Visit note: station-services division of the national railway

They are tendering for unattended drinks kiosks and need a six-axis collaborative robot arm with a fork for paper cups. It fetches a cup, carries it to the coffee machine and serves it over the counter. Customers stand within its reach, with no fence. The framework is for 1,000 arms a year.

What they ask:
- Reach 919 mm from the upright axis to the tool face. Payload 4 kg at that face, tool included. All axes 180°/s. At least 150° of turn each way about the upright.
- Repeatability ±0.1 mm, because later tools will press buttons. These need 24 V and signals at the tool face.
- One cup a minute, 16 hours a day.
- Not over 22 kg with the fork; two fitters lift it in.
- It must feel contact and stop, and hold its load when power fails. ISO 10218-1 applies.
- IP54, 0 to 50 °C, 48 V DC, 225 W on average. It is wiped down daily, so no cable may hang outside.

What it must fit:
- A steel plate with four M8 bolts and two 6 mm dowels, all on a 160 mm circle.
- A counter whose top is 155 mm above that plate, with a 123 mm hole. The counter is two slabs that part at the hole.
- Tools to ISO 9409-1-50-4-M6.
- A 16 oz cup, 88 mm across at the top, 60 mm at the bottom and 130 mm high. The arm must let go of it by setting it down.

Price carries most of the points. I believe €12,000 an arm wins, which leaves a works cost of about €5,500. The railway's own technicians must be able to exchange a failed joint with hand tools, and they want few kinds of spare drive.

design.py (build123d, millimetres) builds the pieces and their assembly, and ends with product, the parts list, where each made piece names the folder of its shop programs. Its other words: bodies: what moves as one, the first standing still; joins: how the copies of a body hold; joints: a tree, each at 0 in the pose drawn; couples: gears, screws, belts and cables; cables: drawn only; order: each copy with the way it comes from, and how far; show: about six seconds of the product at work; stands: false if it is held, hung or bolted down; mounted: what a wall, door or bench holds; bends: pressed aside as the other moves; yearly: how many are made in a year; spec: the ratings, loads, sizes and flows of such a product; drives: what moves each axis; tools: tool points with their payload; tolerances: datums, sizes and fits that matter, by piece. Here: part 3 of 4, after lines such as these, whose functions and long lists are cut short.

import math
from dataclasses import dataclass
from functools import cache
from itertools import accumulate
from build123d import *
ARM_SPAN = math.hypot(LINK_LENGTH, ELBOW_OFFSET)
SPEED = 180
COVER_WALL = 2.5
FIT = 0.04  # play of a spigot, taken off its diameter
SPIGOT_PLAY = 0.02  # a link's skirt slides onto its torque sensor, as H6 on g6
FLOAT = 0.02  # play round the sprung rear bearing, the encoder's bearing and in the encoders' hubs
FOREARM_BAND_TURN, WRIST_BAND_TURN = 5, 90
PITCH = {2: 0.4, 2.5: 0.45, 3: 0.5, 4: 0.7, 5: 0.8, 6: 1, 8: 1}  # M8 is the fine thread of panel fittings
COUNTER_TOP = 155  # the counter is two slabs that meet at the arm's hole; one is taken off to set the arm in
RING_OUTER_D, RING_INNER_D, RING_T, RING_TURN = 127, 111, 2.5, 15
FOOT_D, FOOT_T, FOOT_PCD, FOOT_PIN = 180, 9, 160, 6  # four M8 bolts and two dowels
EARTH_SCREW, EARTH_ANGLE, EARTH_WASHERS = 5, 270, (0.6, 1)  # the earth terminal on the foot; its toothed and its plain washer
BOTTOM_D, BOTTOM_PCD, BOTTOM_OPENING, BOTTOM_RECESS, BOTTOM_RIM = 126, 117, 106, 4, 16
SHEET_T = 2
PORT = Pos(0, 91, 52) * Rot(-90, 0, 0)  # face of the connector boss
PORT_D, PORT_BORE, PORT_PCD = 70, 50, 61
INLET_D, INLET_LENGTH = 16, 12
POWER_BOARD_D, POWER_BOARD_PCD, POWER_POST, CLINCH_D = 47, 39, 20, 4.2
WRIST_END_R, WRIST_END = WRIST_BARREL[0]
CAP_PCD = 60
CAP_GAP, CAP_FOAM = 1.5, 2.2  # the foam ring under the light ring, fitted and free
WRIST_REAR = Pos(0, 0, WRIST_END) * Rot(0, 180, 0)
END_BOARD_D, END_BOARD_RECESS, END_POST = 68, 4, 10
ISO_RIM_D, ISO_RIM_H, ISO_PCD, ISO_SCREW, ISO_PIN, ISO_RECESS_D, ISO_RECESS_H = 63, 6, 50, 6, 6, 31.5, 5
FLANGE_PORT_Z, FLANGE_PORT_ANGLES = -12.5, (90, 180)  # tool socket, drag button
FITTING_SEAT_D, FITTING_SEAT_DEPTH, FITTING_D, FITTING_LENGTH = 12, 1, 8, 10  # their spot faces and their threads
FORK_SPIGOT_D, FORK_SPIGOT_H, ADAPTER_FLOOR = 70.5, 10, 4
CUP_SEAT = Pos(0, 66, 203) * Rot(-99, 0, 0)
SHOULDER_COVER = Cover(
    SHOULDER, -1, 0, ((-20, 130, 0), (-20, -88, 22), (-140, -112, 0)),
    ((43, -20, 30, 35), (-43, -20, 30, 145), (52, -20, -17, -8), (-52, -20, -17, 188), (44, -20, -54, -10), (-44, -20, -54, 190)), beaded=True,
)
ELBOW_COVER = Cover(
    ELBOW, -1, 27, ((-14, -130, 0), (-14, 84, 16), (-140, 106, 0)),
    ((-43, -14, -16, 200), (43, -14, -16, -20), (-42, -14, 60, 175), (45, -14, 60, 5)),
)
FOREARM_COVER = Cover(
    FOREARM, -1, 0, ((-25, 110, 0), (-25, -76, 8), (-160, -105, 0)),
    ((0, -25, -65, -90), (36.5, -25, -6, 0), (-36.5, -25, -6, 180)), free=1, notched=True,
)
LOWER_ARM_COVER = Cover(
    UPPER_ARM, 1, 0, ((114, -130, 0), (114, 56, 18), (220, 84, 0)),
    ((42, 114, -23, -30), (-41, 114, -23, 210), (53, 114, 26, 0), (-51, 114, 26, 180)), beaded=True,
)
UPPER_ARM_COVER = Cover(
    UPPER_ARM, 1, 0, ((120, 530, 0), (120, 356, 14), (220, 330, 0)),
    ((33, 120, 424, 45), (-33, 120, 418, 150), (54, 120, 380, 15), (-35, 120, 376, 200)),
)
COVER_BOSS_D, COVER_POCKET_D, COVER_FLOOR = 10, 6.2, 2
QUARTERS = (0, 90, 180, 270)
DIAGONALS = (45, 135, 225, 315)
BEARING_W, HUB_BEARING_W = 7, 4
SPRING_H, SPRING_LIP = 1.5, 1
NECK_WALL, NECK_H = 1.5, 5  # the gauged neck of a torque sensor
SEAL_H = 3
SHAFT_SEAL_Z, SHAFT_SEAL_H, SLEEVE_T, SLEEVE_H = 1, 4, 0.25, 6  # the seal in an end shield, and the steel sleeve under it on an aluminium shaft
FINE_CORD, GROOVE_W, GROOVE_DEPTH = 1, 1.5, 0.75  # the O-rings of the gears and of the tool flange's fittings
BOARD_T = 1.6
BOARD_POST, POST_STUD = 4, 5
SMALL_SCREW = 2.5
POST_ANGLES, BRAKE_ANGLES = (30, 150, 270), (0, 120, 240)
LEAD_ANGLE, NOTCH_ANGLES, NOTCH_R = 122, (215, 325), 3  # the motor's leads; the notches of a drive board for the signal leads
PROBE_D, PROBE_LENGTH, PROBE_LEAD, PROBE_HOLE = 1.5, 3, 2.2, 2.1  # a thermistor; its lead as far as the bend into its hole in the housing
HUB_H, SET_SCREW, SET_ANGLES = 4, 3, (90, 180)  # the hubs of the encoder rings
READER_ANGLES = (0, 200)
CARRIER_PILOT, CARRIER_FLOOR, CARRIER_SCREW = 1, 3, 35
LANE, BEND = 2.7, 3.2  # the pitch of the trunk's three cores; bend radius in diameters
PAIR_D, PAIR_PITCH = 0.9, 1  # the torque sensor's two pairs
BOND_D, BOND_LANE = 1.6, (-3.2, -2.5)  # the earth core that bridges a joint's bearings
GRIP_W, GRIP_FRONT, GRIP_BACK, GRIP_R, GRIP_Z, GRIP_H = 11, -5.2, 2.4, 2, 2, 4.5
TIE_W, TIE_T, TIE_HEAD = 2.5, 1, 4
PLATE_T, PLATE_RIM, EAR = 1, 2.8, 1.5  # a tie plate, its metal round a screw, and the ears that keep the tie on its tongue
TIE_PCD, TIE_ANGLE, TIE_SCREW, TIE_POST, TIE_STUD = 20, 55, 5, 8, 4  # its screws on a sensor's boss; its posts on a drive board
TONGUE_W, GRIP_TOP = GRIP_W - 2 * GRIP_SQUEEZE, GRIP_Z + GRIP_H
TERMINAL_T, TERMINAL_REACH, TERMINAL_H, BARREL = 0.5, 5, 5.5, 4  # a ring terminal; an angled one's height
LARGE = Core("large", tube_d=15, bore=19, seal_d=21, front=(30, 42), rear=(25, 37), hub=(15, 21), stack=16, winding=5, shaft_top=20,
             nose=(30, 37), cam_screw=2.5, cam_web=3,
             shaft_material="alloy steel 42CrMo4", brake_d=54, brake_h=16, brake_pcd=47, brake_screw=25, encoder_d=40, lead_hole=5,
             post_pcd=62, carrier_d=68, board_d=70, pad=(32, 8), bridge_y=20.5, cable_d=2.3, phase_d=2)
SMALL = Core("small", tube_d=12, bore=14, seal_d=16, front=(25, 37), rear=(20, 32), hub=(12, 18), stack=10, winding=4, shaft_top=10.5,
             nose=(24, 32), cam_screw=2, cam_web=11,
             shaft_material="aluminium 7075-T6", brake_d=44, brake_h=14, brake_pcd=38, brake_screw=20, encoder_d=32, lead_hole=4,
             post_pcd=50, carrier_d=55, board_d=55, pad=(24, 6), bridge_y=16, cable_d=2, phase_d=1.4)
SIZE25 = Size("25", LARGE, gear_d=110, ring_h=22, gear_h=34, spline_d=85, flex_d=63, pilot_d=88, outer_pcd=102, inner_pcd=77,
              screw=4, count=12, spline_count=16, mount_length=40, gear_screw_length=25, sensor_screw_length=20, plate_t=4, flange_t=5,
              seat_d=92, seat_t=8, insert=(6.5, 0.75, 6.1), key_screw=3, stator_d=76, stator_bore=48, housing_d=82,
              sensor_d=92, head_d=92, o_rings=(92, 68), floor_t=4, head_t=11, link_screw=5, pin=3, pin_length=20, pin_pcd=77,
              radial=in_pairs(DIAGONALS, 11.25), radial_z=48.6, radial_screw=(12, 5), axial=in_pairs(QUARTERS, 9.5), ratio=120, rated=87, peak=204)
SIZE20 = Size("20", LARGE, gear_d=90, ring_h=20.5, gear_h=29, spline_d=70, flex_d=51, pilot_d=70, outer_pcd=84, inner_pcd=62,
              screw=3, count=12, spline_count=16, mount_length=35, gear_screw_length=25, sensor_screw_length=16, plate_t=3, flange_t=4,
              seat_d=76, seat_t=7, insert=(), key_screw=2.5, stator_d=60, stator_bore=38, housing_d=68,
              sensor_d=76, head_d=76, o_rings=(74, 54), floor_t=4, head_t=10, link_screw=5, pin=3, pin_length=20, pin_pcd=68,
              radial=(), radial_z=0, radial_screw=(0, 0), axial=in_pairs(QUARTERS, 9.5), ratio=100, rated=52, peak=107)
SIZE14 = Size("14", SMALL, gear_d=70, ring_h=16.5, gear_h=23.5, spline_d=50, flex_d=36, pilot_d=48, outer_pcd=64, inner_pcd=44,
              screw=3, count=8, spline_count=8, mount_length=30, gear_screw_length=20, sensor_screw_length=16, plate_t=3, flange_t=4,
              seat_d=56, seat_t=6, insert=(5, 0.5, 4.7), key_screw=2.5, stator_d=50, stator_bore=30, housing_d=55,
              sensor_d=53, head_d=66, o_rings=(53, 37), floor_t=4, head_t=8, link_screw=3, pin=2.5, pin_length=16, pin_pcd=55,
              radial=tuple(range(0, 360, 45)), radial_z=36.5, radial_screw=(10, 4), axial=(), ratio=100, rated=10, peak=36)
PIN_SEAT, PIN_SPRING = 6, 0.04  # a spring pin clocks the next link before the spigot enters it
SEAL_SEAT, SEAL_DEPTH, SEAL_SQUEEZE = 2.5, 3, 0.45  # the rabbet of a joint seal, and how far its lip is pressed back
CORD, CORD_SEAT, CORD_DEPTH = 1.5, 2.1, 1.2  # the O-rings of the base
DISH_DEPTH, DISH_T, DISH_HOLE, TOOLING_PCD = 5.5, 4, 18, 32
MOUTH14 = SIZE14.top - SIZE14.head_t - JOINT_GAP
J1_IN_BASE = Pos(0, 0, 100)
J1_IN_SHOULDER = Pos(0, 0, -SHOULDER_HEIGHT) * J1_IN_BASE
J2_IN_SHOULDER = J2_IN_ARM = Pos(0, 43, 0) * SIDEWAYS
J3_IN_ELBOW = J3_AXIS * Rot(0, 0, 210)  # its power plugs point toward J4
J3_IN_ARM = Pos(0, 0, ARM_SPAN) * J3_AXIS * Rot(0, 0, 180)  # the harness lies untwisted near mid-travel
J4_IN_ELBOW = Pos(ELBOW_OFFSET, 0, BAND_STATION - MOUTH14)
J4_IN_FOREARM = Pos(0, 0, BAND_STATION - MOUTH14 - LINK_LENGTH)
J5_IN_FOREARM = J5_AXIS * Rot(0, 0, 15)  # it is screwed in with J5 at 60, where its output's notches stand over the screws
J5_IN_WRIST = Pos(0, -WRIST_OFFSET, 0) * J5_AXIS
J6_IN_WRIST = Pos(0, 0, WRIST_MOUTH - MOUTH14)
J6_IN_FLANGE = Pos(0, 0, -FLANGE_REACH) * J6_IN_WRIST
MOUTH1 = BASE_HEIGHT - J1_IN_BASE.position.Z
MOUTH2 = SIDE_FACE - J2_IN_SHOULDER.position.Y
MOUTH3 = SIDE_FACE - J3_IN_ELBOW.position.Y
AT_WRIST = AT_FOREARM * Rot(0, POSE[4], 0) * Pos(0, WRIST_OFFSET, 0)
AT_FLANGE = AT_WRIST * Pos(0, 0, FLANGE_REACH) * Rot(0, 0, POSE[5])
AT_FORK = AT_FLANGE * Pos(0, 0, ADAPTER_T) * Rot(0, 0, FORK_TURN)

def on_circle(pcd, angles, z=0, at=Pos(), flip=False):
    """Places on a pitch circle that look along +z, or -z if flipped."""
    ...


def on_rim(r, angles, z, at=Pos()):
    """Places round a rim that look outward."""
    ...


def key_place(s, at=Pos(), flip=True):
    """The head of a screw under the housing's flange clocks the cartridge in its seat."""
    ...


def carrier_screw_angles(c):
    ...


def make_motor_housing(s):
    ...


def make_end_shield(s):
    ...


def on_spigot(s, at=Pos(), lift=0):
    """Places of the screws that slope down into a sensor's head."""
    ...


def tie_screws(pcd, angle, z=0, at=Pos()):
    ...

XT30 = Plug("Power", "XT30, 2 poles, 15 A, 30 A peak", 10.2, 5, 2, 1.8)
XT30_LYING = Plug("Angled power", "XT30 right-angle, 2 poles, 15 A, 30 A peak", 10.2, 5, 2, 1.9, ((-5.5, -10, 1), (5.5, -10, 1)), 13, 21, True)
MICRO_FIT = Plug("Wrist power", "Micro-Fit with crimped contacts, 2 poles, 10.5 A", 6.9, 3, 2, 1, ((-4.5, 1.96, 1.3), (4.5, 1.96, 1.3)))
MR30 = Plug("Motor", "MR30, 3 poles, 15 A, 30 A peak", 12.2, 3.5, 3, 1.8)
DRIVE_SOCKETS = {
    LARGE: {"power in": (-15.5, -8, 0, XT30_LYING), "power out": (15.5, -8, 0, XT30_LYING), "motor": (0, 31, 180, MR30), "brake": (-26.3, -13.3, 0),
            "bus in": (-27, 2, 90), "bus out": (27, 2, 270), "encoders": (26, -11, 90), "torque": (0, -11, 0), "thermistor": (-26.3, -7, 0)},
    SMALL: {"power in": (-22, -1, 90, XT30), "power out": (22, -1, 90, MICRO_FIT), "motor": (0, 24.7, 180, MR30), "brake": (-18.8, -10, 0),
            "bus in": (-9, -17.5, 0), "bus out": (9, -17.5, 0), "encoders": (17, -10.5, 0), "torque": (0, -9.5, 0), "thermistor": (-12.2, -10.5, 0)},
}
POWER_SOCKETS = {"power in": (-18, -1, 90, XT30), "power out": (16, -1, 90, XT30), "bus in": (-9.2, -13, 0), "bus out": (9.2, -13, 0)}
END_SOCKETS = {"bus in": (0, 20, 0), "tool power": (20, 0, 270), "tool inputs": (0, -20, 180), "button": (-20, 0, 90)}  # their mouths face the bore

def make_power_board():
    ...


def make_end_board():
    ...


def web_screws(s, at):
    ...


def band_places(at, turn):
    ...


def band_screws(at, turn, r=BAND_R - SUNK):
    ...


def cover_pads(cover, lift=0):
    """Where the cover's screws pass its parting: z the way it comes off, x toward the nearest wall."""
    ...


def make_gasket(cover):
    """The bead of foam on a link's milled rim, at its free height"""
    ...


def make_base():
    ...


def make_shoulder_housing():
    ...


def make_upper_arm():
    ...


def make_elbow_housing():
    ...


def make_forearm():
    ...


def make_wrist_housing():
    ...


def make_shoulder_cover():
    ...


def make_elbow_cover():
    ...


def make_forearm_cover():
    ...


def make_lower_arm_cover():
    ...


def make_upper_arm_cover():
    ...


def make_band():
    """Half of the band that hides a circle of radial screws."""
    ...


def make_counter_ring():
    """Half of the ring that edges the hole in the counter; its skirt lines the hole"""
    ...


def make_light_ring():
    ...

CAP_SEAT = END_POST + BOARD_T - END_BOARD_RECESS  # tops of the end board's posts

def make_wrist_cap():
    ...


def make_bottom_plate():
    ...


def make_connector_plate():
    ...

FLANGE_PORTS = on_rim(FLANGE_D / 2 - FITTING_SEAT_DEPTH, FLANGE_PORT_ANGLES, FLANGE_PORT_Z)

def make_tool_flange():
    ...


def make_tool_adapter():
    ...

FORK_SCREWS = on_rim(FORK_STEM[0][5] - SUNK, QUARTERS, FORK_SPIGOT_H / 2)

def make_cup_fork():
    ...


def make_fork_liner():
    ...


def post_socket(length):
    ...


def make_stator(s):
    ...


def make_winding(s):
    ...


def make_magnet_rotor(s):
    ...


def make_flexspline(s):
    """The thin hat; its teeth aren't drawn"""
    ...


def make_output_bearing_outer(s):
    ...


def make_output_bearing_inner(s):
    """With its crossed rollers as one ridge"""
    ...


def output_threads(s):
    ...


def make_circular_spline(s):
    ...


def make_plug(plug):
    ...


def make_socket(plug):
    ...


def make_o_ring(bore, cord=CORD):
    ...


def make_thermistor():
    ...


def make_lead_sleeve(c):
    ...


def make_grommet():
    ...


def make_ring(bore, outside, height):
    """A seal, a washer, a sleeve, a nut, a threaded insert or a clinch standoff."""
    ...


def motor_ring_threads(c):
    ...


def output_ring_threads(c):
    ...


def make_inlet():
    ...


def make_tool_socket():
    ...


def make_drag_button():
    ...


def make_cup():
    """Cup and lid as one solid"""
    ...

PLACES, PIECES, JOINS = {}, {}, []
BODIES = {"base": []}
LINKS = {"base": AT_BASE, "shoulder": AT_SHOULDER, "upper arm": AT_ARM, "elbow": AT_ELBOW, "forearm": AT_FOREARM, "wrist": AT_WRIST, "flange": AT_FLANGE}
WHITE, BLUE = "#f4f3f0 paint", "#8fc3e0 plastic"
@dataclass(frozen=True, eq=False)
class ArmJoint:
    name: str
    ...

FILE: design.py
JOINTS = J1, J2, J3, J4, J5, J6 = (
    ArmJoint("J1", SIZE25, "base", J1_IN_BASE, "shoulder", J1_IN_SHOULDER, MOUTH1),
    ArmJoint("J2", SIZE25, "shoulder", J2_IN_SHOULDER, "upper arm", J2_IN_ARM, MOUTH2),
    ArmJoint("J3", SIZE20, "elbow", J3_IN_ELBOW, "upper arm", J3_IN_ARM, MOUTH3),
    ArmJoint("J4", SIZE14, "elbow", J4_IN_ELBOW, "forearm", J4_IN_FOREARM, MOUTH14),
    ArmJoint("J5", SIZE14, "forearm", J5_IN_FOREARM, "wrist", J5_IN_WRIST, MOUTH14),
    ArmJoint("J6", SIZE14, "wrist", J6_IN_WRIST, "flange", J6_IN_FLANGE, MOUTH14),
)


def xyz(vector):
    return [round(v, 5) for v in vector]


def place(piece, what, body, *locations):
    """Enters copies of a piece, and gives their names."""
    PIECES[piece] = what
    known = PLACES.setdefault(piece, [])
    names = [f"{piece}-{len(known) + k + 1}" for k in range(len(locations))]
    known.extend(locations)
    BODIES.setdefault(body, []).extend(names)
    return names


def join(how, first, second):
    JOINS.extend([name, second[0], how] for name in first)


def thread(d, start, end, male=False, pitch=None):
    return {"male": male, "d": d, "pitch": pitch or PITCH.get(d, 1), "from": xyz(start), "to": xyz(end)}


def threads(*patterns):
    return [thread(h.d, at.position, (at * Pos(0, 0, -h.depth)).position) for h in patterns if h.kind == "tap" for at in h.places]


def made(folder, material, finish):
    return {"folder": folder, "material": material, "finish": finish}


def bought(name, finish, material, grams, **more):
    return {"bought": name, "finish": finish, "material": material, "grams": grams, **more}


def cap_screws(piece, d, length, body, locations):
    return place(piece, {"bought": f"ISO4762 M{d}x{length}", "finish": "blackened steel"}, body, *locations)


def button_screws(piece, d, length, body, locations, finish="blackened steel"):
    return place(piece, {"bought": f"ISO7380 M{d}x{length}", "finish": finish}, body, *locations)


def countersunk_screws(piece, d, length, body, locations, finish="steel"):
    return place(piece, {"bought": f"ISO10642 M{d}x{length}", "finish": finish}, body, *locations)


def posts(piece, d, length, body, locations, stud=POST_STUD):
    ends = [thread(d, (0, 0, 0), (0, 0, -stud), True), thread(d, (0, 0, length), (0, 0, length - post_socket(length)))]
    return place(piece, bought(f"hexagon standoff M{d} x {length}, male-female", "brass", "brass", round(0.1 * length + 0.2, 1), threads=ends), body, *locations)


def put(names, frame=None, way=1, travel=60):
    """A step of assembly: the copies come along z of a frame."""
    return {"put": names} if frame is None else {"put": names, "from": xyz(frame.z_axis.direction * way), "travel": travel}


def put_each(names, locations, travel=30):
    return [put([name], at, 1, travel) for name, at in zip(names, locations)]


# Ratings of the bought units, and estimated grams of (stator, winding, rotor) and of (flexspline, outer ring, inner ring, circular spline, wave generator)
MOTORS = {"25": ("76 x 16, 48 V 400 W, 1.25 N m, 3.2 N m peak", 250, 150, 130), "20": ("60 x 16, 48 V 230 W, 0.75 N m, 2 N m peak", 160, 95, 55),
          "14": ("50 x 10, 48 V 90 W, 0.28 N m, 0.8 N m peak", 75, 50, 18)}
GEARS = {"25": (110, 500, 260, 250, 190), "20": (75, 300, 185, 140, 110), "14": (45, 185, 75, 55, 50)}
# A brake holds the worst load twice over, and slips before the gear's peak torque: 181, 81 and 30 N m at the joint
BRAKES = {"25": ("large", "1.5 N m, 48 V 8 W", 195, 12), "20": ("elbow", "0.8 N m, 48 V 8 W", 195, 12), "14": ("small", "0.3 N m, 48 V 5 W", 105, 6)}
ENCODER_GRAMS = {"large": (32, 13, 7), "small": (21, 8, 4)}  # motor ring, output ring, reader
SHORT_SCREWS = {2.5: ("Board screw, thread lock", 2.5, 4), 3: ("Key screw, thread lock", 3, 5)}
CAM_SCREWS = {LARGE: "Cam screw, thread lock", SMALL: "Wrist cam screw, thread lock"}
BEARINGS = {  # grams of the inner and the outer ring; C3 leaves room for the fits, hot and cold
    (30, 42): ("6806-2RS C3, 30 x 42 x 7", 10, 15), (25, 37): ("6805-2RS C3, 25 x 37 x 7", 9, 13), (20, 32): ("6804-2RS C3, 20 x 32 x 7", 7, 11),
    (15, 21): ("6702-ZZ, 15 x 21 x 4", 1.4, 2.1), (12, 18): ("6701-ZZ, 12 x 18 x 4", 1.2, 1.8),
}
GAP_SEALS = {"J1": (100, SIZE25), "J2": (110.5, SIZE25), "J3": (90.5, SIZE20), "14": (70, SIZE14)}
PRELOAD = {"large": 200, "small": 80}  # newtons; the wave generator's thrust at peak torque is 164 and 52
BENDS = []


def ball_bearing(j, which, size, at, body):
    name, *grams = BEARINGS[size]
    return [place(f"{which} bearing {side} ring {j.size.core.name}", bought(f"ball bearing {name}", "steel", "bearing steel", g), on, at)
            for side, on, g in zip(("inner", "outer"), (body, j.holder), grams)]


def plug_frame(x, y, turn, plug):
    """On a board: z is the way that a power plug's cores leave."""
    return Pos(x, y) * Rot(0, 0, turn) * (Rot(0, 180, 0) if plug is MR30 else Pos(0, 0, BOARD_T) * plug.axis)


def connectors(body, board, at, sockets, empty=()):
    """Places a board's power sockets and the plugs in them, and gives the steps."""
    steps = []
    for name, socket in sockets.items():
        if len(socket) > 3:
            kind, frame = socket[3], at * plug_frame(*socket)
            fixed = place(f"{kind.piece} socket", bought(f"board socket {kind.name}", "#e8c840 plastic", "PA6", 1.2), body, frame)
            join("solder", fixed, board)  # its pins through the board aren't drawn
            steps.append(put(fixed, at, -1 if kind is MR30 else 1))
            if name not in empty:
                plug = place(f"{kind.piece} plug", bought(f"cable plug {kind.name}", "#e8c840 plastic", "PA6", 1.5), body, frame)
                join("press", plug, fixed)  # sprung contacts hold it
                steps.append(put(plug, frame))
    return steps


def o_ring(piece, bore, body, *locations):
    return place(piece, {"bought": f"ORING {bore}x{FINE_CORD}", "material": "rubber NBR"}, body, *locations)


def harness_clamp(c, plate_name, body, at, screws, terminal_at, angled):
    """Places a tie plate with its grip and tie, and gives the steps. The earth core's terminal lies under the first screw."""
    plate = place(plate_name, made(plate_name.lower().replace(" ", "_"), "stainless steel 304", "steel"), body, at)
    grip = place(f"Cable grip {c.name}", made(f"cable_grip_{c.name}", "rubber NBR", "black rubber"), body, at * Pos(0, 0, GRIP_Z))
    tie = place("Cable tie", bought(f"heat-stabilised cable tie {TIE_W} x 100, 80 N", "white plastic", "PA6", 0.2, flexible=True), body, at * Pos(0, 0, GRIP_Z + GRIP_H / 2))
    kind = "Angled ring terminal" if angled else "Ring terminal"
    terminal = place(kind, bought(f"{kind.lower()} M{SMALL_SCREW}, 1 mm2, tinned", "zinc steel", "copper", 0.3), body, terminal_at)
    fixing = cap_screws("Tie plate screw, thread lock", SMALL_SCREW, TIE_SCREW, body, [screws[0] * Pos(0, 0, TERMINAL_T), screws[1]])
    join("tie", tie, plate)
    join("tie", tie, grip)
    return [put(plate, screws[0]), put(terminal, screws[0]), put(fixing, screws[0]), put(grip, screws[0]), {"put": tie, "in_place": "tied"}]

def cartridge(j):
    """Places the pieces of one joint, and gives the steps that build them up and screw them into the link."""
    s, c, case, out, fixed = j.size, j.size.core, j.case, j.output, j.holder
    rear = case * c.rear_face

    # motor
    rating, *grams = MOTORS[s.name]
    motor = f"frameless brushless motor {rating}"
    housing = place(f"Motor housing {s.name}", made(f"motor_housing_{s.name}", "aluminium 6061-T6", "aluminium"), fixed, case)
    shield = place(f"End shield {s.name}", made(f"end_shield_{s.name}", "aluminium 6061-T6", "aluminium"), fixed, case)
    stator = place(f"Stator {s.name}", bought(motor, "steel", "electrical steel", grams[0]), fixed, case)
    winding = place(f"Stator winding {s.name}", bought(motor, "copper", "copper", grams[1]), fixed, case)
    magnets = place(f"Magnet rotor {s.name}", bought(f"magnet rotor of the frameless motor {rating}", "blackened steel", "steel", grams[2]), j.rotor, case)
    shaft = place(f"Motor shaft {c.name}", made(f"motor_shaft_{c.name}", c.shaft_material, "steel" if c is LARGE else "aluminium"), j.rotor, case)
    front_inner, front_outer = ball_bearing(j, "Front", c.front, case * Pos(0, 0, -BEARING_W), j.rotor)
    rear_inner, rear_outer = ball_bearing(j, "Rear", c.rear, case * Pos(0, 0, c.floor - BEARING_W), j.rotor)
    spring = place(f"Wave spring {c.name}", bought(f"nested wave spring washer for a {c.rear[1]} mm bore, free height 3, {PRELOAD[c.name]} N at {SPRING_H}", "steel", "spring steel", 2),
                   fixed, case)
    seal = place(f"Grease seal {c.name}", bought(f"radial lip seal {c.tube_d} x {c.seal_d} x {SEAL_H}", "black rubber", "rubber NBR", 1), j.rotor, case)
    key = cap_screws(*SHORT_SCREWS[s.key_screw], fixed, key_place(s, case))
    probe = place("Thermistor", bought(f"NTC bead thermistor 10 kOhm, {PROBE_D} x {PROBE_LENGTH}, insulated for windings", "black plastic", "epoxy", 0.02), fixed, case * c.bead)
    sleeve = place(f"Lead sleeve {c.name}", bought(f"varnished glass-fibre sleeve, {c.lead_hole} mm outside", "white plastic", "glass fibre", 0.1), fixed,
                   *on_circle(2 * c.lead_r, [LEAD_ANGLE], -CARRIER_PILOT, rear, flip=True))
    land, sleeving = shaft, []
    if "aluminium" in c.shaft_material:
        land = place("Wear sleeve", bought(f"ground shaft wear sleeve {c.nose[0]} x {SLEEVE_H}", "steel", "stainless steel", 0.9), j.rotor, case * Pos(0, 0, SHAFT_SEAL_Z))
        sleeving = [put(land, case)]
        join("press", land, shaft)
    join("glue", stator + sleeve, housing)
    join("glue", probe, winding)  # laced into the end turns and varnished with them
    join("glue", magnets, shaft)
    join("press", seal, shaft)
    join("press", front_inner + rear_inner, shaft)
    join("press", front_outer, shield)
    join("glue", front_outer, shield)  # shrunk in with retaining compound, which holds the ring when the hot aluminium lets go

    # gear
    reducer = f"strain wave reducer SHG-{s.name}-{s.ratio}-2SO with crossed roller bearing"
    parts = (("Flexspline", fixed, case), ("Crossed roller outer ring", fixed, case), ("Crossed roller inner ring", j.driven, out),
             ("Circular spline", j.driven, out), ("Wave generator", j.rotor, case))
    gear = [place(f"{part} {s.name}", bought(reducer, "steel", "steel", g), body, at)[0] for (part, body, at), g in zip(parts, GEARS[s.name])]
    PIECES[f"Crossed roller inner ring {s.name}"]["threads"] = threads(output_threads(s))
    gear_screws = cap_screws(f"Gear screw {c.name}, thread lock", SMALL_SCREW, s.gear_screw_length, fixed, on_circle(s.outer_pcd, QUARTERS, s.gear_screw_z, case))
    cam_screws = cap_screws(CAM_SCREWS[c], c.cam_screw, c.cam_screw_length, j.rotor, on_circle(c.cam_pcd, QUARTERS, c.shaft_top + c.cam_web, case))

    # Two lip seals and two O-rings close the grease chamber; the reducer comes with the seals between its own rings.
    shaft_seal = place(f"Shaft seal {c.name}", bought(f"springless radial lip seal {c.nose[0]} x {c.nose[1]} x {SHAFT_SEAL_H}", "black rubber", "rubber NBR", 2), fixed, case)
    brim_ring = o_ring(f"Flexspline O-ring {s.name}", s.o_rings[0], fixed, case * Pos(0, 0, -GROOVE_DEPTH / 2))
    spline_ring = o_ring(f"Circular spline O-ring {s.name}", s.o_rings[1], j.driven, out * Pos(0, 0, s.gear_h + GROOVE_DEPTH / 2))
    join("press", shaft_seal, shield)
    BENDS.append(shaft_seal + land)

    # output
    sensor = place(f"Torque sensor flange {s.name}", made(f"torque_sensor_{s.name}", "aluminium 7075-T6", "aluminium"), j.driven, out)
    bridges = "two strain gauge full bridges on a flexible strip, 1 kOhm, with zero-trimmed two-channel 24-bit converter, 3.3 V"
    gauges = place(f"Strain gauge bridge {s.name}", bought(bridges, "#c87820 plastic", "polyimide", 1.5), j.driven, out)
    tube = place(f"Cable tube {s.name}", made(f"cable_tube_{s.name}", "alloy steel 42CrMo4", "steel"), j.driven, out)
    output_pin = place(f"Spring pin {c.name}", bought(f"slotted spring pin ISO 8752, {s.pin} x {s.pin_length}", "blackened steel", "spring steel", 0.5),
                       j.driven, *on_circle(s.pin_pcd, [s.pin_angle], s.top - PIN_SEAT, out))
    sensor_screws = cap_screws(f"Output screw M{s.screw}, thread lock", s.screw, s.sensor_screw_length, j.driven, on_circle(s.inner_pcd, s.output_angles, s.neck_z, out))
    join("glue", gauges, sensor)
    join("press", tube + output_pin, sensor)
    join("glue", tube, sensor)  # pressed in with retaining compound, which seals the seat and keeps the encoder's zero when hot
    BENDS.append(seal + tube)

    # brake and encoders: all screwed, so that the cartridge comes apart for grease, seal and brake disc
    frame, rating, *grams = BRAKES[s.name]
    brake_name = f"spring-applied power-off brake {rating}"
    brake = place(f"Brake {frame}", bought(brake_name, "zinc steel", "steel", grams[0]), fixed, rear)
    disc = place(f"Brake disc {frame}", bought(brake_name, "#5a4a3a plastic", "steel", grams[1]), j.rotor, rear)
    brake_screws = cap_screws(f"Brake screw {c.name}, thread lock", SMALL_SCREW, c.brake_screw, fixed, on_circle(c.brake_pcd, BRAKE_ANGLES, c.brake_h, rear))
    rings = []
    for which, name, grams, holes, seat_d, body in (("Motor", f"{c.encoder_d} mm, 17 bit", ENCODER_GRAMS[c.name][0], motor_ring_threads(c), c.ring_seat - FLOAT, j.rotor),
                                                    ("Output", f"{c.encoder_d - 8} mm, absolute, 19 bit", ENCODER_GRAMS[c.name][1], output_ring_threads(c), c.tube_d - FIT, j.driven)):
        what = bought(f"magnetic encoder ring {name}, on a set-screw hub", "blackened steel", "steel", grams, threads=threads(holes))
        at = on_rim(seat_d / 2 + SET_SCREW, SET_ANGLES, holes.places[0].position.Z, rear)
        screws = place("Hub set screw, thread lock", {"bought": f"ISO4026 M{SMALL_SCREW}x{SET_SCREW}", "finish": "blackened steel"}, body, *at)
        rings += [put(place(f"{which} encoder ring {c.name}", what, body, rear), rear), *put_each(screws, at)]
    carrier = place(f"Carrier {c.name}", made(f"carrier_{c.name}", "aluminium 6061-T6", "aluminium"), fixed, rear)
    hub_inner, hub_outer = ball_bearing(j, "Encoder", c.hub, rear * Pos(0, 0, c.hub_bearing), j.driven)
    reader = place(f"Encoder reader {c.name}", bought(f"dual absolute encoder reader {c.carrier_bore} mm, two heads a ring, 3.3 V, SPI", "green plastic", "FR4", ENCODER_GRAMS[c.name][2]),
                   fixed, rear * Pos(0, 0, c.reader))
    reader_screws = cap_screws(*SHORT_SCREWS[SMALL_SCREW], fixed, on_circle(c.reader_pcd, READER_ANGLES, c.reader, rear, flip=True))
    carrier_screws = cap_screws("Carrier screw, thread lock", SMALL_SCREW, CARRIER_SCREW, fixed, on_circle(c.post_pcd, carrier_screw_angles(c), c.deck, rear))
    join("glue", hub_outer, carrier)  # its thin ring takes no press fit

    # drive
    standoffs = posts("Standoff short", SMALL_SCREW, BOARD_POST, fixed, on_circle(c.post_pcd, POST_ANGLES, c.deck, rear))
    pad = place(f"Thermal pad {c.name}", bought(f"soft silicone thermal pad {c.pad[0]} x {c.pad[1]} x 4.5, 6 W/mK", "light grey rubber", "silicone", round(0.013 * math.prod(c.pad), 1)),
                fixed, rear * Pos(0, c.pad_y, c.deck))
    board = place(f"Drive board {c.name}", made(f"drive_board_{c.name}", "FR4", "green plastic"), fixed, j.board)
    board_screws = cap_screws(*SHORT_SCREWS[SMALL_SCREW], fixed, on_circle(c.post_pcd, POST_ANGLES[2:], BOARD_T, j.board))
    tie_posts = posts("Tie plate standoff", SMALL_SCREW, TIE_POST, fixed, tie_screws(c.post_pcd, POST_ANGLES[0], BOARD_T, j.board), TIE_STUD)
    plugs = connectors(fixed, board, j.board, DRIVE_SOCKETS[c], ["power out"] if j is J6 else [])
    join("glue", pad, carrier)  # by its tacky face

    # harness: tied at both ends with the joint at mid-travel, with 2 mm of slack in the tube, where the full twist takes up 0.8
    clamps = [*harness_clamp(c, f"Tie plate {c.name}", fixed, j.board_tie, j.board_tie_screws, j.board_terminal, angled=False),
              *harness_clamp(c, "Output tie plate", j.driven, j.output_tie, j.output_tie_screws, j.output_terminal, angled=True)]

    # in the link
    inserts = []
    if s.insert:
        d, pitch, _ = s.insert
        both = [thread(s.screw, (0, 0, s.seat_t), (0, 0, 0)), thread(d, (0, 0, s.seat_t), (0, 0, 0), True, -pitch)]
        what = bought(f"self-tapping threaded insert M{s.screw}, {d} x {s.seat_t}", "zinc steel", "steel", round(0.004 * d * d * s.seat_t, 1), threads=both)
        inserts = [put(place(f"Threaded insert M{s.screw}", what, fixed, *on_circle(s.outer_pcd, s.angles, s.seat - s.seat_t, case)), case, travel=80)]
    mounting = cap_screws(f"Mounting screw {s.name}, thread lock", s.screw, s.mount_length, fixed, on_circle(s.outer_pcd, s.angles, s.ring_h, case))
    kind = "14" if s is SIZE14 else j.name
    gap_seal = place(f"Joint seal {kind}", bought(f"face lip seal {GAP_SEALS[kind][0]} x {s.gear_d + 2 * SEAL_SEAT:g}", "light grey rubber", "rubber NBR", 2),
                     fixed, case * Pos(0, 0, j.mouth))
    join("glue", gap_seal, CASTINGS[fixed])
    BENDS.append(gap_seal + CASTINGS.get(j.driven, ["Tool flange-1"]))

    # Rated and peak are limits of the gear; at 70% efficiency, seals included, the motors hold 106 (J1, J2), 53 (J3) and 20 N m without a break.
    DRIVES.append({"joint": j.name, "by": stator + magnets, "rated": s.rated, "peak": s.peak, "speed": SPEED, "brake": True})
    turns = -(s.ratio + 1) if j is J3 else s.ratio + 1  # the circular spline is the output; J3's cartridge rides on the link that it moves
    COUPLES.append({"follows": j.rotor, "drive": j.name, "ratio": turns, "between": [gear[4], gear[3]], "unit": True})
    return [
        {"group": f"{j.name} cartridge", "steps": [
            put(housing), put(key, rear), put(spring, case), put(rear_inner + rear_outer, case),
            {"group": f"{j.name} stator", "steps": [put(stator + winding), put(probe, case * c.bead, travel=15)]}, put([f"@{j.name} stator"], case),
            {"group": f"{j.name} shaft", "steps": [put(shaft), put(magnets, rear), put(front_inner + front_outer, case), *sleeving, put(seal, case)]},
            put([f"@{j.name} shaft"], case, travel=80), put(shield, case), put(shaft_seal, case), put(brim_ring, case),
            put(sleeve, rear), put(brake + disc, rear), put(brake_screws, rear),
            put(gear, case), put(gear_screws, case), put(cam_screws, case),
            {"group": f"{j.name} output", "steps": [put(sensor), put(tube, rear), put(output_pin, case), put(gauges, case), put(spline_ring, rear, travel=130)]},
            put([f"@{j.name} output"], case, travel=130), put(sensor_screws, case), *rings,
            {"group": f"{j.name} carrier", "steps": [put(carrier), put(hub_inner + hub_outer, case), put(reader, case), put(reader_screws, case)]},
            put([f"@{j.name} carrier"], rear), put(standoffs, rear), put(carrier_screws, rear), put(pad, rear),
            {"group": f"{j.name} drive", "steps": [put(board), *plugs]},
            put([f"@{j.name} drive"], rear), put(board_screws, rear), put(tie_posts, rear), *clamps]},
        *inserts, put([f"@{j.name} cartridge"], case, travel=150), put(mounting, case, travel=80), put(gap_seal, case),
    ]


DRIVES, COUPLES = [], []
CASTINGS = {body: place(piece, made(piece.lower().replace(" ", "_"), "aluminium A356", WHITE), body, LINKS[body])
            for body, piece in zip(LINKS, ("Base", "Shoulder housing", "Upper arm", "Elbow housing", "Forearm", "Wrist housing"))}
CARTRIDGES = {j: cartridge(j) for j in JOINTS}


def radial_fastening(j):
    """The link slides on cold, so no pressing force passes the gauged neck or the gear's bearing. Eight screws of 2.5 kN (M3) or 7 kN (M5) draw
    its ledge down with 5 or 14 kN, and pull its skirt onto the spigot: they could close 0.08 or 0.3 of play, and find 0.05 at most.
    With that loosest fit, friction of 0.15 holds 60 or 380 N m of torque, and the face stays shut up to 74 or 290 N m of tilt."""
    d, (length, grip) = j.size.link_screw, j.size.radial_screw
    at = on_spigot(j.size, j.output, grip)
    return put_each(button_screws(f"Radial screw M{d}x{length}, thread lock", d, length, j.driven, at, "zinc steel"), at)


def axial_fastening(j):
    grommet = bought(f"push-in grommet for an {DISH_HOLE} mm hole in {DISH_T} mm", "black rubber", "rubber EPDM", 2)
    return [put(cap_screws("Arm screw, thread lock", j.size.link_screw, 16, j.driven, web_screws(j.size, j.output)), j.output),
            put(place("Grommet", grommet, j.driven, j.output * Pos(0, 0, j.size.top + DISH_DEPTH)), j.output)]


def band(j, turn, piece, finish):
    halves, at = band_places(j.output, turn), band_screws(j.output, turn)
    return [*put_each(place(piece, made("band", "PC-ABS", finish), j.driven, *halves), [half * Rot(0, 90, 0) for half in halves], 60),
            *put_each(countersunk_screws("Band screw, nylon patch", SMALL_SCREW, 6, j.driven, at, "blackened steel"), at)]


def cover(piece, shape, body):
    at = [LINKS[body] * pad for pad in cover_pads(shape, COVER_FLOOR)]
    gasket = place(f"{piece} gasket", bought("formed-in-place polyurethane foam gasket", "light grey rubber", "foam", 1), body, LINKS[body])
    join("glue", gasket, CASTINGS[body])  # bought as two liquids; the bead foams on the rim and sticks there by itself
    return [{"put": gasket, "in_place": "poured"}, put(place(piece, made(piece.lower().replace(" ", "_"), "PC-ABS", WHITE), body, LINKS[body]), at[0], travel=80),
            put(cap_screws("Cover screw, nylon patch", 3, 8, body, at), at[0], travel=80)]


def base_fittings():
    outside, bottom = PORT * Pos(0, 0, SHEET_T), Pos(0, 0, BOTTOM_RECESS) * Rot(180, 0, 0)
    plate = place("Connector plate", made("connector_plate", "aluminium 5052-H32", "aluminium"), "base", PORT_PLATE)
    standoffs = place("Clinch standoff", {"bought": f"STANDOFF M3x{POWER_POST}"}, "base", *on_circle(POWER_BOARD_PCD, POST_ANGLES, 0, PORT_PLATE))
    inlet = place("Supply socket", bought("sealed hybrid panel socket M16, 48 V 30 A, earth and five signal pins", "chrome", "brass", 25,
                                          threads=[thread(INLET_D, (0, 0, 0), (0, 0, -INLET_LENGTH), True)]), "base", outside)
    nut = place("Socket nut", bought("ring nut M16 x 1", "chrome", "brass", 4, threads=[thread(INLET_D, (0, 0, 0), (0, 0, 3))]), "base", PORT_PLATE * Pos(0, 0, SHEET_T))
    board = place("Power board", made("power_board", "FR4", "green plastic"), "base", POWER_BOARD)
    power = connectors("base", board, POWER_BOARD, POWER_SOCKETS)
    terminal = place("Earth ring terminal", bought("angled ring terminal M3, 2 mm2, tinned", "zinc steel", "copper", 0.5), "base", INLET_TERMINAL)
    board_screws = [*on_circle(POWER_BOARD_PCD, POST_ANGLES[:2], BOARD_T, POWER_BOARD), INLET_TERMINAL * Pos(0, 0, TERMINAL_T)]
    port_ring = place("Connector plate O-ring", {"bought": f"ORING {PORT_BORE + 1}x{CORD}"}, "base", PORT * Pos(0, 0, -CORD_DEPTH / 2))
    bottom_ring = place("Bottom plate O-ring", {"bought": f"ORING {BOTTOM_OPENING + 1}x{CORD}"}, "base", bottom * Pos(0, 0, -CORD_DEPTH / 2))
    join("press", standoffs, plate)  # clinched: the sheet flows into their undercut; the screws' thread lock seals their bores
    return [
        {"group": "connector panel", "steps": [
            put(plate), put(standoffs, PORT), put(inlet, PORT), put(nut, PORT_PLATE), put(board, PORT_PLATE), *power,
            put(terminal, PORT_PLATE), put(button_screws("Plate screw, thread lock", 3, 8, "base", board_screws), PORT_PLATE)]},
        put(port_ring, PORT), put(["@connector panel"], PORT), put(button_screws("Plate screw, thread lock", 3, 8, "base", on_circle(PORT_PCD, DIAGONALS, 0, outside)), PORT),
        put(bottom_ring, bottom), put(place("Bottom plate", made("bottom_plate", "aluminium 5052-H32", "aluminium"), "base", bottom), bottom),
        put(button_screws("Plate screw, thread lock", 3, 8, "base", on_circle(BOTTOM_PCD, DIAGONALS, SHEET_T, bottom)), bottom),
    ]


def earth_terminal():
    """On a seat of the foot that is masked from the paint; the kiosk's earth lead goes between the washers."""
    seat, = on_circle(FOOT_PCD, [EARTH_ANGLE], FOOT_T)
    toothed = place("Earth toothed washer", bought(f"serrated lock washer DIN 6798 A, M{EARTH_SCREW}", "zinc steel", "spring steel", 0.2), "base", seat)
    plain = place("Earth washer", {"bought": f"ISO7089 M{EARTH_SCREW}"}, "base", seat * Pos(0, 0, EARTH_WASHERS[0]))
    screw = place("Earth screw", {"bought": f"ISO4762 M{EARTH_SCREW}x10", "finish": "zinc steel"}, "base", seat * Pos(0, 0, sum(EARTH_WASHERS)))
    return [put(part, seat) for part in (toothed, plain, screw)]


def counter_ring():
    at = [Pos(0, 0, COUNTER_TOP) * Rot(0, 0, RING_TURN + a) for a in (0, 180)]
    halves = place("Counter ring", made("counter_ring", "PC-ABS", "#e4dfda plastic"), "base", *at)
    join("rests", halves, CASTINGS["base"])  # the hole in the counter, which isn't drawn, carries and centres them
    return put_each(halves, [half * Rot(0, 90, 0) for half in at], 80)


def wrist_end():
    rear = AT_WRIST * WRIST_REAR
    light = place("Light ring", made("light_ring", "PC", "#a5dcf0 plastic"), "wrist", rear)
    cap = place("Wrist cap", made("wrist_cap", "PC-ABS", WHITE), "wrist", rear)
    foam = place("Wrist cap gasket", bought(f"self-adhesive foam gasket ring, {CAP_FOAM} thick", "white rubber", "foam", 0.3), "wrist", rear)
    board = place("End board", made("end_board", "FR4", "green plastic"), "wrist", END_BOARD)
    join("glue", light, cap)
    join("glue", foam, CASTINGS["wrist"])
    return [
        put(board, rear), put(posts("Cap standoff", 3, END_POST, "wrist", on_circle(CAP_PCD, POST_ANGLES, BOARD_T, END_BOARD)), rear),
        put(foam, rear), {"group": "cap", "steps": [put(cap), put(light, rear, -1)]}, put(["@cap"], rear),
        put(cap_screws("Cover screw, nylon patch", 3, 8, "wrist", on_circle(CAP_PCD, POST_ANGLES, CAP_SEAT + COVER_FLOOR, rear)), rear),
    ]


def tool_flange():
    """Socket and button are screwed in on the bench with thread lock, their leads hanging free; these are threaded through J6 as the flange goes on."""
    ports, stem = [AT_FLANGE * at for at in FLANGE_PORTS], {"threads": [thread(FITTING_D, (0, 0, 0), (0, 0, -FITTING_LENGTH), True)]}
    flange = place("Tool flange", made("tool_flange", "aluminium 6061-T6", "aluminium"), "flange", AT_FLANGE)
    socket = place("Tool socket", bought("sealed M8 panel socket, 8 pins, 24 V 1.5 A", "chrome", "brass", 5, **stem), "flange", ports[0])
    button = place("Drag button", bought("sealed push button M8, 24 V 0.1 A", "black plastic", "brass", 4, **stem), "flange", ports[1])
    rings = o_ring("Fitting O-ring", FITTING_D, "flange", *(at * Pos(0, 0, GROOVE_DEPTH / 2) for at in ports))
    return [{"group": "flange", "steps": [put(flange), *put_each(rings, ports), *put_each(socket + button, ports)]},
            put(["@flange"], AT_FLANGE), *radial_fastening(J6)]


def tool_end():
    flange, seat = ["Tool flange-1"], AT_FORK * CUP_SEAT
    pin = place("Tool dowel", {"bought": f"ISO2338 {ISO_PIN}x12"}, "flange", *on_circle(ISO_PCD, [0], -7, AT_FLANGE))
    adapter = place("Tool adapter", made("tool_adapter", "aluminium 6061-T6", "aluminium"), "flange", AT_FLANGE)
    fork = place("Cup fork", made("cup_fork", "PA6-GF30", "#6a6c62 plastic"), "flange", AT_FORK)
    liner = place("Fork liner", made("fork_liner", "rubber NBR", "black rubber"), "flange", seat)
    cup = place("Paper cup", bought("paper cup 16 oz with lid", "white plastic", "card", 18, prop=True), "flange", seat)
    join("press", pin, flange)  # an m6 pin in the H7 hole of ISO 9409, drawn size on size
    join("glue", liner, fork)
    join("rests", cup, liner)
    screws = [AT_FORK * at for at in FORK_SCREWS]
    return [put(pin, AT_FLANGE), put(adapter, AT_FLANGE),
            put(cap_screws("Tool screw, thread lock", ISO_SCREW, 12, "flange", on_circle(ISO_PCD, DIAGONALS, ADAPTER_FLOOR, AT_FLANGE)), AT_FLANGE),
            put(fork, AT_FORK), *put_each(countersunk_screws("Radial screw M3x8, thread lock", 3, 8, "flange", screws), screws),
            put(liner, seat), put(cup, seat, travel=100)]


PORT_PLATE = PORT * Pos(0, 0, SHEET_T) * Rot(180, 0, 0)
POWER_BOARD = PORT_PLATE * Pos(0, 0, POWER_POST)
INLET_TERMINAL = POWER_BOARD * Pos(0, -POWER_BOARD_PCD / 2, BOARD_T)
END_BOARD = AT_WRIST * WRIST_REAR * Pos(0, 0, -END_BOARD_RECESS)

# The cables are threaded and tied, and their plugs pushed home, before the next link or cover goes on; the loop in the upper arm lets J3's be tied
# with the elbow held 60 mm off. Here plugs and ties go in with their cartridges
ORDER = [
    put(CASTINGS["base"]), *CARTRIDGES[J1], *base_fittings(), *earth_terminal(),
    put(CASTINGS["shoulder"], J1.case), *radial_fastening(J1), *CARTRIDGES[J2],
    put(CASTINGS["upper arm"], J2.case), *axial_fastening(J2),
    {"group": "elbow", "steps": [put(CASTINGS["elbow"]), *CARTRIDGES[J3], *CARTRIDGES[J4]]},
    put(["@elbow"], J3.case, -1), *axial_fastening(J3),
    put(CASTINGS["forearm"], J4.case), *radial_fastening(J4), *CARTRIDGES[J5],
    put(CASTINGS["wrist"], J5.case), *radial_fastening(J5), *CARTRIDGES[J6], *tool_flange(), *wrist_end(),
    *band(J4, FOREARM_BAND_TURN, "Forearm band", BLUE), *band(J5, WRIST_BAND_TURN, "Wrist band", "#f4f3f0 plastic"),
    *cover("Shoulder cover", SHOULDER_COVER, "shoulder"), *cover("Lower arm cover", LOWER_ARM_COVER, "upper arm"),
    *cover("Upper arm cover", UPPER_ARM_COVER, "upper arm"), *cover("Elbow cover", ELBOW_COVER, "elbow"),
    *cover("Forearm cover", FOREARM_COVER, "forearm"),
    *counter_ring(), *tool_end(),
]

# ================================================================ cables
EARTH = "#9ac42c plastic"
SIGNAL_PLUG = 6.3  # the top of a signal plug, over its board
TRUNK = (("red plastic", "power", -1, 1), ("black plastic", "power", 0, 0), ("#6a3fa0 plastic", "bus", 1, 0))  # colour, socket, lane, pole


def way(body, frame, *points):
    return [(body, (frame * Pos(p)).position) for p in points]


def cable(d, finish, corners):
    """Straight runs from corner to corner, with a round bend at each."""
    runs = [(b[1] - a[1]).normalized() for a, b in zip(corners, corners[1:])]
    through = [(*corners[0], runs[0])]
    for (body, corner), before, after in zip(corners[1:], runs, runs[1:]):
        reach = max(BEND * d * math.tan(math.radians(before.get_angle(after)) / 2), d)
        through += [(body, corner - before * reach, before), (body, corner + after * reach, after)]
    return {"d": d, "finish": finish, "through": [[body, xyz(at), xyz(run)] for body, at, run in (*through, (*corners[-1], runs[-1]))]}


def out_of_socket(socket, d, pole=0, more=0):
    """On a board: where a core ends, and the first corner behind its plug. The plus core bends one lane further out than the minus."""
    if len(socket) == 3:
        return [Vector(*socket[:2], z) for z in (BOARD_T, BOARD_T + SIGNAL_PLUG + BEND * d + more)]
    plug = socket[3]
    return [(plug_frame(*socket) * Pos(plug.pins[pole], 0, plug.mated + z)).position for z in (0, BEND * d + 0.5 + pole * LANE + more)]


def into_bore(start, d, x, y, depth):
    """On from a socket, over the board and down through its middle; from a lying plug the core first turns up and back."""
    corner, clear = start[-1], BOARD_T + SIGNAL_PLUG + BEND * d
    turn = [(x, corner.Y, clear)] if corner.Z < clear else []
    return [*start, *turn, (x, y, max(corner.Z, clear)), (x, y, -depth)]


def in_output_grip(j, x, y=0):
    return way(j.driven, j.output, (x, y, j.size.head_z))


def trunk(finish, kind, lane, pole):
    """One core of the trunk, from board to board. It takes a joint's twist between the two grips, and lies still everywhere else."""
    v, thick, thin = lane * LANE, LARGE.cable_d, SMALL.cable_d

    def socket(j, side, d, more=0):
        return out_of_socket(DRIVE_SOCKETS[j.size.core][f"{kind} {side}"], d, pole, more)

    def plug(j, side, more=0, d=thick):
        return way(j.holder, j.board, *socket(j, side, d, more))

    def through(j, side):
        d, x = j.size.core.cable_d, v if side == "out" else -v
        return way(j.holder, j.board, *into_bore(socket(j, side, d), d, x, 0, -BOARD_T)) + in_output_grip(j, x)

    def along(link, *points, power=(), bus=()):
        return way(link, LINKS[link], *points, *(bus if kind == "bus" else power))

    inlet, outlet = (out_of_socket(POWER_SOCKETS[f"{kind} {side}"], thick, pole) for side in ("in", "out"))
    runs = [
        (thick, way("base", POWER_BOARD, *into_bore(inlet, thick, 1.5, -v, POWER_POST - INLET_LENGTH))),
        (thick, way("base", POWER_BOARD, *outlet) + along("base", bus=[(-30, 42, 32), (-36, 22, 7)]) + plug(J1, "in")[::-1]),
        (thick, through(J1, "out") + along("shoulder", (v, 0, -160), power=[(-v - 16, -36, -66)], bus=[(-21, -30, -70), (-24, -48, -24)])
         + plug(J2, "in")[::-1]),
        (thick, through(J2, "out") + along("upper arm", (v, 118, 0), (v, 118, 45), (v - 22, 114, 95), (v + 45, 111, 165), (v - 10, 111, 240),
                                           (v + 52, 114, 300), (v + 4, 121, 360), (v, 121, ARM_SPAN)) + through(J3, "in")[::-1]),
        (thick, plug(J3, "out") + along("elbow", bus=[(-8, -37, 38), (16, 0, 62)]) + plug(J4, "in")[::-1]),
        (thin, through(J4, "out") + along("forearm", (v, 0, -110), (v - 6, -4, -52), (v - 10, -40, -35), power=[(v - 14, -68, -22)])
         + plug(J5, "in", 4 * (kind == "bus"), thin)[::-1]),
        (thin, through(J5, "out") + along("wrist", (v, -54, 0), (v - 8, -34, -36), power=[(v - 14, -20, -50)]) + plug(J6, "in", 2, thin)[::-1]),
    ]
    if kind == "bus":
        last = into_bore(socket(J6, "out", thin), thin, 0, -LANE, 0)[:-1]
        runs.append((thin, way("wrist", J6.board, *last) + to_end_socket("bus in", 0, LANE)))
    return [cable(d, finish, run) for d, run in runs]


def to_end_socket(name, x, y):
    """Up through the end board's bore, and into the mouth of a socket on its top."""
    return way("wrist", END_BOARD, (x, y, BOARD_T + 4.5), (*END_SOCKETS[name][:2], BOARD_T + 1))


def joint_leads(j):
    """Motor, thermistor, brake, encoders and torque sensor, each to its socket on the joint's drive board, with a loop to pull the plug by; and the earth core."""
    s, c, sockets = j.size, j.size.core, DRIVE_SOCKETS[j.size.core]
    rear, notch, over_boss = j.case * c.rear_face, c.board_d / 2 - 1.3, s.head_z + GRIP_TOP + BEND * PAIR_D

    def polar(r, angle, z):
        return Vector(r, 0, z).rotate(Axis.Z, angle)

    def phase(pole):
        end = (Pos(0, 0, c.board) * plug_frame(*sockets["motor"]) * Pos(MR30.pins[pole], 0, MR30.mated)).position
        start = polar(c.lead_r, LEAD_ANGLE, c.back - c.floor - 2) + polar(0.58 * c.phase_d, LEAD_ANGLE + 120 * pole + 60, 0)
        z = end.Z - (BEND + 0.1 + 1.1 * pole) * c.phase_d
        return cable(c.phase_d, "#d07020 plastic", way(j.holder, rear, start, (start.X, start.Y, z), (end.X, end.Y, z), end))

    def over_rim(name, d, finish, angle, start, more=0):
        end = out_of_socket(sockets[name], d, more=more)
        return cable(d, finish, way(j.holder, rear, *start) + way(j.holder, j.board, polar(notch, angle, end[1].Z), *end[::-1]))

    def torque_pair(x):
        start = [p + Vector(x, 0) for p in out_of_socket(sockets["torque"], PAIR_D)]
        return cable(PAIR_D, "green plastic", way(j.holder, j.board, *into_bore(start, PAIR_D, x, -LANE, -BOARD_T)) + in_output_grip(j, x, LANE)
                     + way(j.driven, j.output, (x, LANE, over_boss), (x, block, over_boss), (x, block, s.head_z - 0.5)))

    def bond():
        level, rise = BOND_D / 2 + TERMINAL_T, TERMINAL_H + BEND * BOND_D + 0.2
        return cable(BOND_D, EARTH, way(j.holder, j.board_terminal, (TERMINAL_REACH + BARREL, 0, level))
                     + way(j.holder, j.board_tie, (*BOND_LANE, -level), (*BOND_LANE, PLATE_T + TIE_POST))
                     + way(j.driven, j.output_tie, (*BOND_LANE, 0), (*BOND_LANE, PLATE_T + rise))
                     + way(j.driven, j.output_terminal, (TERMINAL_REACH, 0, rise), (TERMINAL_REACH, 0, TERMINAL_H)))

    left, right, probe_r = *NOTCH_ANGLES, math.hypot(*tuple(c.probe.position)[:2])
    block, bead = s.neck_r - NECK_WALL - 1.75, [(c.rear_face.inverse() * c.bead * Pos(0, 0, z)).position for z in (0, PROBE_LEAD)]
    return [
        *(phase(pole) for pole in range(MR30.poles)),
        over_rim("thermistor", 0.8, "white plastic", left + 2, [*bead, polar(probe_r, left, 6), polar(notch, left + 2, c.brake_h)], 1.5),
        over_rim("brake", 0.8, "yellow plastic", left - 1, [polar(c.brake_d / 2, left - 10, 5), polar(notch, left - 10, 5), polar(notch, left - 1, c.track)]),
        over_rim("encoders", 0.6, "light grey plastic", right, [polar(r, right, c.reader + BOARD_T / 2) for r in (c.carrier_bore / 2, notch)]),
        torque_pair(-PAIR_PITCH / 2), torque_pair(PAIR_PITCH / 2),  # supply, signals
        bond(),
    ]


def tool_lead(name, port, lane):
    """From a fitting in the flange through J6 to the end board."""
    x, y = lane * LANE, -LANE * (lane == 0)
    start = way("flange", AT_FLANGE * port, (0, 0, -FITTING_LENGTH)) + way("flange", AT_FLANGE, (x, 0, FLANGE_PORT_Z))
    rise = way("wrist", J6.board, (x, 0, BOARD_T), (x, 0, 2 * TIE_POST)) + way("wrist", END_BOARD, (-x, y, -12))
    return cable(SMALL.cable_d, "dark grey plastic", [*start, *in_output_grip(J6, x), *rise, *to_end_socket(name, -x, y)])


def inlet_earth():
    """From the supply socket's earth pin through the power board's bore to its terminal."""
    d = LARGE.cable_d
    start = [Vector(TERMINAL_REACH, -POWER_BOARD_PCD / 2, BOARD_T + z) for z in (TERMINAL_H, SIGNAL_PLUG + BEND * d + 0.5)]
    return cable(d, EARTH, way("base", POWER_BOARD, *into_bore(start, d, 1.5 + LANE, 0, POWER_POST - INLET_LENGTH)))

# Rails, all from the controller through the supply socket and the power board
#   Motors: 48 V, 5 A mean, and 27 A for the 2 s that all axes can run at rated torque and full speed; the controller shares out no more
#     than that, and no more than 15 A for longer. A 15 A slow fuse on the power board guards the PTFE cores (red, black) of 2 mm2 and the
#     XT30 plugs (15 A, 30 A peak) as far as J4. Each wrist drive has an 8 A slow fuse at its inlet (the wrist takes 6 A, and 12 A for a second),
#     and a 5 A one, which opens by 10 A, before the 1.3 mm2 cores and 10.5 A Micro-Fit plugs that lead on (4 A, and 8 A for a second).
#     The braking resistor stays on the arm's side of the contactor.
#   Logic: 48 V, 0.8 A, fused at 1 A in the controller and never cut, so encoders, torque sensors and bus watch a stop. From it
#     3.3 V, 0.6 A on each drive board and on the end board, and 24 V, 1 A on the end board for the tool socket and the light ring.
#   Stop A and stop B: 48 V, 0.8 A and 3 mA, fused at 1 A, from the two channels of the stop button's safety relay, which also opens the contactor.
#     A feeds the brakes' coils and enables the gate drivers; B enables the bridges' outputs and the brakes' switches. Either alone takes
#     the torque off and closes the brakes without any firmware, and turning motors can feed neither.
#     A hold-to-run button at the controller gives both with the motor rail dead, to open one chosen brake and move the arm by hand.
# Earth (green-yellow): the M5 terminal on the foot, and the supply socket's earth pin, whose core ends on a steel standoff of the connector plate.
#   A 1 mm2 core bridges each joint from tie plate to tie plate; threads and screw seats are masked from paint and anodising. The controller
#   earths the 48 V return, so a chafed core opens its fuse; on the power board and each drive, 10 nF and 1 MOhm join return and frame.
# In each joint, on its drive board
#   motor: three-phase MOSFET bridge, 10 A at J1 to J3 and 4 A at J4 to J6, twice that for a second (three orange cores, MR30 plug)
#   thermistor: analogue input (white pair); brake: 0.5 A fuse, low-side MOSFET and a 24 V clamp that drops it fast, 0.2 A (yellow pair)
#   motor and output encoders: SPI (flat grey); torque sensor: two serial channels from its own converter (two green pairs, through the cable tube)
# Tool socket and drag button: two outputs and five inputs of the end board (three dark grey leads through J6). There is no fan.
# The violet lead has the logic rail, both stop lines and the bus; from J6 to the end board also the return.
# Each signal lead has several cores and ends in a keyed plug; it is drawn as one cable down to its socket's place on the board
CABLES = [
    *(run for core in TRUNK for run in trunk(*core)),
    *(lead for j in JOINTS for lead in joint_leads(j)),
    tool_lead("tool power", FLANGE_PORTS[0], -1), tool_lead("tool inputs", FLANGE_PORTS[0], 0), tool_lead("button", FLANGE_PORTS[1], 1),
    inlet_earth(),
]


def spigot_fit(s, at, band, play=0):
    """Spigot or skirt: its face is the first datum, its diameter the second."""
    face, side = (xyz(p.position) for d, z in ((s.head_d - 10, s.top), (s.head_d - play, s.top - 1)) for p in on_circle(d, [0], z, at))
    return {"general": "ISO 2768-mK", "datums": [face, side], "features": [{"at": side, "size": band}]}


def register_fit(s, d, band):
    """The end shield's spigot, or the motor housing's bore that takes it: together they line up the shaft's bearings."""
    face, side = [s.stator_d / 2 + 4, 0, -s.plate_t], [d / 2, 0, -s.plate_t - 1.5]
    return {"general": "ISO 2768-mK", "datums": [face, side], "features": [{"at": side, "size": band}]}


TOLERANCES = {
    **{f"{piece} {s.name}": register_fit(s, s.stator_d - play, band) for s in (SIZE25, SIZE20, SIZE14)
       for piece, play, band in (("Motor housing", 0, "H7"), ("End shield", FIT, "js7"))},
    **{f"Torque sensor flange {s.name}": spigot_fit(s, Pos(), "js6", SPIGOT_PLAY) for s in (SIZE25, SIZE14)},
    **{piece: spigot_fit(j.size, j.socket, "H6") for piece, j in (("Shoulder housing", J1), ("Forearm", J4), ("Wrist housing", J5), ("Tool flange", J6))},
}

if __name__ == "__main__":
    assembly = Compound(children=[
        *[at * make_base() for at in PLACES["Base"]],  # Base
        *[at * make_shoulder_housing() for at in PLACES["Shoulder housing"]],  # Shoulder housing
        *[at * make_upper_arm() for at in PLACES["Upper arm"]],  # Upper arm
        *[at * make_elbow_housing() for at in PLACES["Elbow housing"]],  # Elbow housing
        *[at * make_forearm() for at in PLACES["Forearm"]],  # Forearm
        *[at * make_wrist_housing() for at in PLACES["Wrist housing"]],  # Wrist housing
        *[at * make_shoulder_cover() for at in PLACES["Shoulder cover"]],  # Shoulder cover
        *[at * make_lower_arm_cover() for at in PLACES["Lower arm cover"]],  # Lower arm cover
        *[at * make_upper_arm_cover() for at in PLACES["Upper arm cover"]],  # Upper arm cover
        *[at * make_elbow_cover() for at in PLACES["Elbow cover"]],  # Elbow cover
        *[at * make_forearm_cover() for at in PLACES["Forearm cover"]],  # Forearm cover
        *[at * make_gasket(SHOULDER_COVER) for at in PLACES["Shoulder cover gasket"]],  # Shoulder cover gasket
        *[at * make_gasket(LOWER_ARM_COVER) for at in PLACES["Lower arm cover gasket"]],  # Lower arm cover gasket
        *[at * make_gasket(UPPER_ARM_COVER) for at in PLACES["Upper arm cover gasket"]],  # Upper arm cover gasket
        *[at * make_gasket(ELBOW_COVER) for at in PLACES["Elbow cover gasket"]],  # Elbow cover gasket
        *[at * make_gasket(FOREARM_COVER) for at in PLACES["Forearm cover gasket"]],  # Forearm cover gasket
        *[at * make_socket(XT30) for at in PLACES["Power socket"]],  # Power socket
        *[at * make_plug(XT30) for at in PLACES["Power plug"]],  # Power plug
        *[at * make_socket(XT30_LYING) for at in PLACES["Angled power socket"]],  # Angled power socket
        *[at * make_plug(XT30_LYING) for at in PLACES["Angled power plug"]],  # Angled power plug
        *[at * make_socket(MICRO_FIT) for at in PLACES["Wrist power socket"]],  # Wrist power socket
        *[at * make_plug(MICRO_FIT) for at in PLACES["Wrist power plug"]],  # Wrist power plug
        *[at * make_socket(MR30) for at in PLACES["Motor socket"]],  # Motor socket
        *[at * make_plug(MR30) for at in PLACES["Motor plug"]],  # Motor plug
        *[at * make_o_ring(PORT_BORE + 1) for at in PLACES["Connector plate O-ring"]],  # Connector plate O-ring
        *[at * make_o_ring(BOTTOM_OPENING + 1) for at in PLACES["Bottom plate O-ring"]],  # Bottom plate O-ring
        *[at * make_ring(2 * (WRIST_END_R - COVER_WALL), 2 * WRIST_END_R - 0.4, CAP_FOAM) for at in PLACES["Wrist cap gasket"]],  # Wrist cap gasket
        *[at * make_grommet() for at in PLACES["Grommet"]],  # Grommet
        *[at * make_thermistor() for at in PLACES["Thermistor"]],  # Thermistor
        *[at * make_lead_sleeve(LARGE) for at in PLACES["Lead sleeve large"]],  # Lead sleeve large
        *[at * make_lead_sleeve(SMALL) for at in PLACES["Lead sleeve small"]],  # Lead sleeve small
        *[at * make_band() for at in PLACES["Forearm band"]],  # Forearm band
        *[at * make_band() for at in PLACES["Wrist band"]],  # Wrist band
        *[at * make_counter_ring() for at in PLACES["Counter ring"]],  # Counter ring
        *[at * make_light_ring() for at in PLACES["Light ring"]],  # Light ring
        *[at * make_wrist_cap() for at in PLACES["Wrist cap"]],  # Wrist cap
        *[at * make_bottom_plate() for at in PLACES["Bottom plate"]],  # Bottom plate
        *[at * make_connector_plate() for at in PLACES["Connector plate"]],  # Connector plate
        *[at * make_power_board() for at in PLACES["Power board"]],  # Power board
        *[at * make_end_board() for at in PLACES["End board"]],  # End board
        *[at * make_tool_flange() for at in PLACES["Tool flange"]],  # Tool flange
        *[at * make_tool_adapter() for at in PLACES["Tool adapter"]],  # Tool adapter
        *[at * make_tool_socket() for at in PLACES["Tool socket"]],  # Tool socket
        *[at * make_drag_button() for at in PLACES["Drag button"]],  # Drag button
        *[at * make_cup_fork() for at in PLACES["Cup fork"]],  # Cup fork
        *[at * make_fork_liner() for at in PLACES["Fork liner"]],  # Fork liner
        *[at * make_cup() for at in PLACES["Paper cup"]],  # Paper cup
        *[at * make_inlet() for at in PLACES["Supply socket"]],  # Supply socket
        *[at * make_ring(INLET_D, INLET_D + 5, 3) for at in PLACES["Socket nut"]],  # Socket nut
        *[at * make_ring(3, CLINCH_D, POWER_POST) for at in PLACES["Clinch standoff"]],  # Clinch standoff
        *[at * make_motor_housing(SIZE25) for at in PLACES["Motor housing 25"]],  # Motor housing 25
        *[at * make_end_shield(SIZE25) for at in PLACES["End shield 25"]],  # End shield 25
        *[at * make_stator(SIZE25) for at in PLACES["Stator 25"]],  # Stator 25
        *[at * make_winding(SIZE25) for at in PLACES["Stator winding 25"]],  # Stator winding 25
        *[at * make_magnet_rotor(SIZE25) for at in PLACES["Magnet rotor 25"]],  # Magnet rotor 25
        *[at * make_flexspline(SIZE25) for at in PLACES["Flexspline 25"]],  # Flexspline 25
        *[at * make_output_bearing_outer(SIZE25) for at in PLACES["Crossed roller outer ring 25"]],  # Crossed roller outer ring 25
        *[at * make_output_bearing_inner(SIZE25) for at in PLACES["Crossed roller inner ring 25"]],  # Crossed roller inner ring 25
        *[at * make_circular_spline(SIZE25) for at in PLACES["Circular spline 25"]],  # Circular spline 25
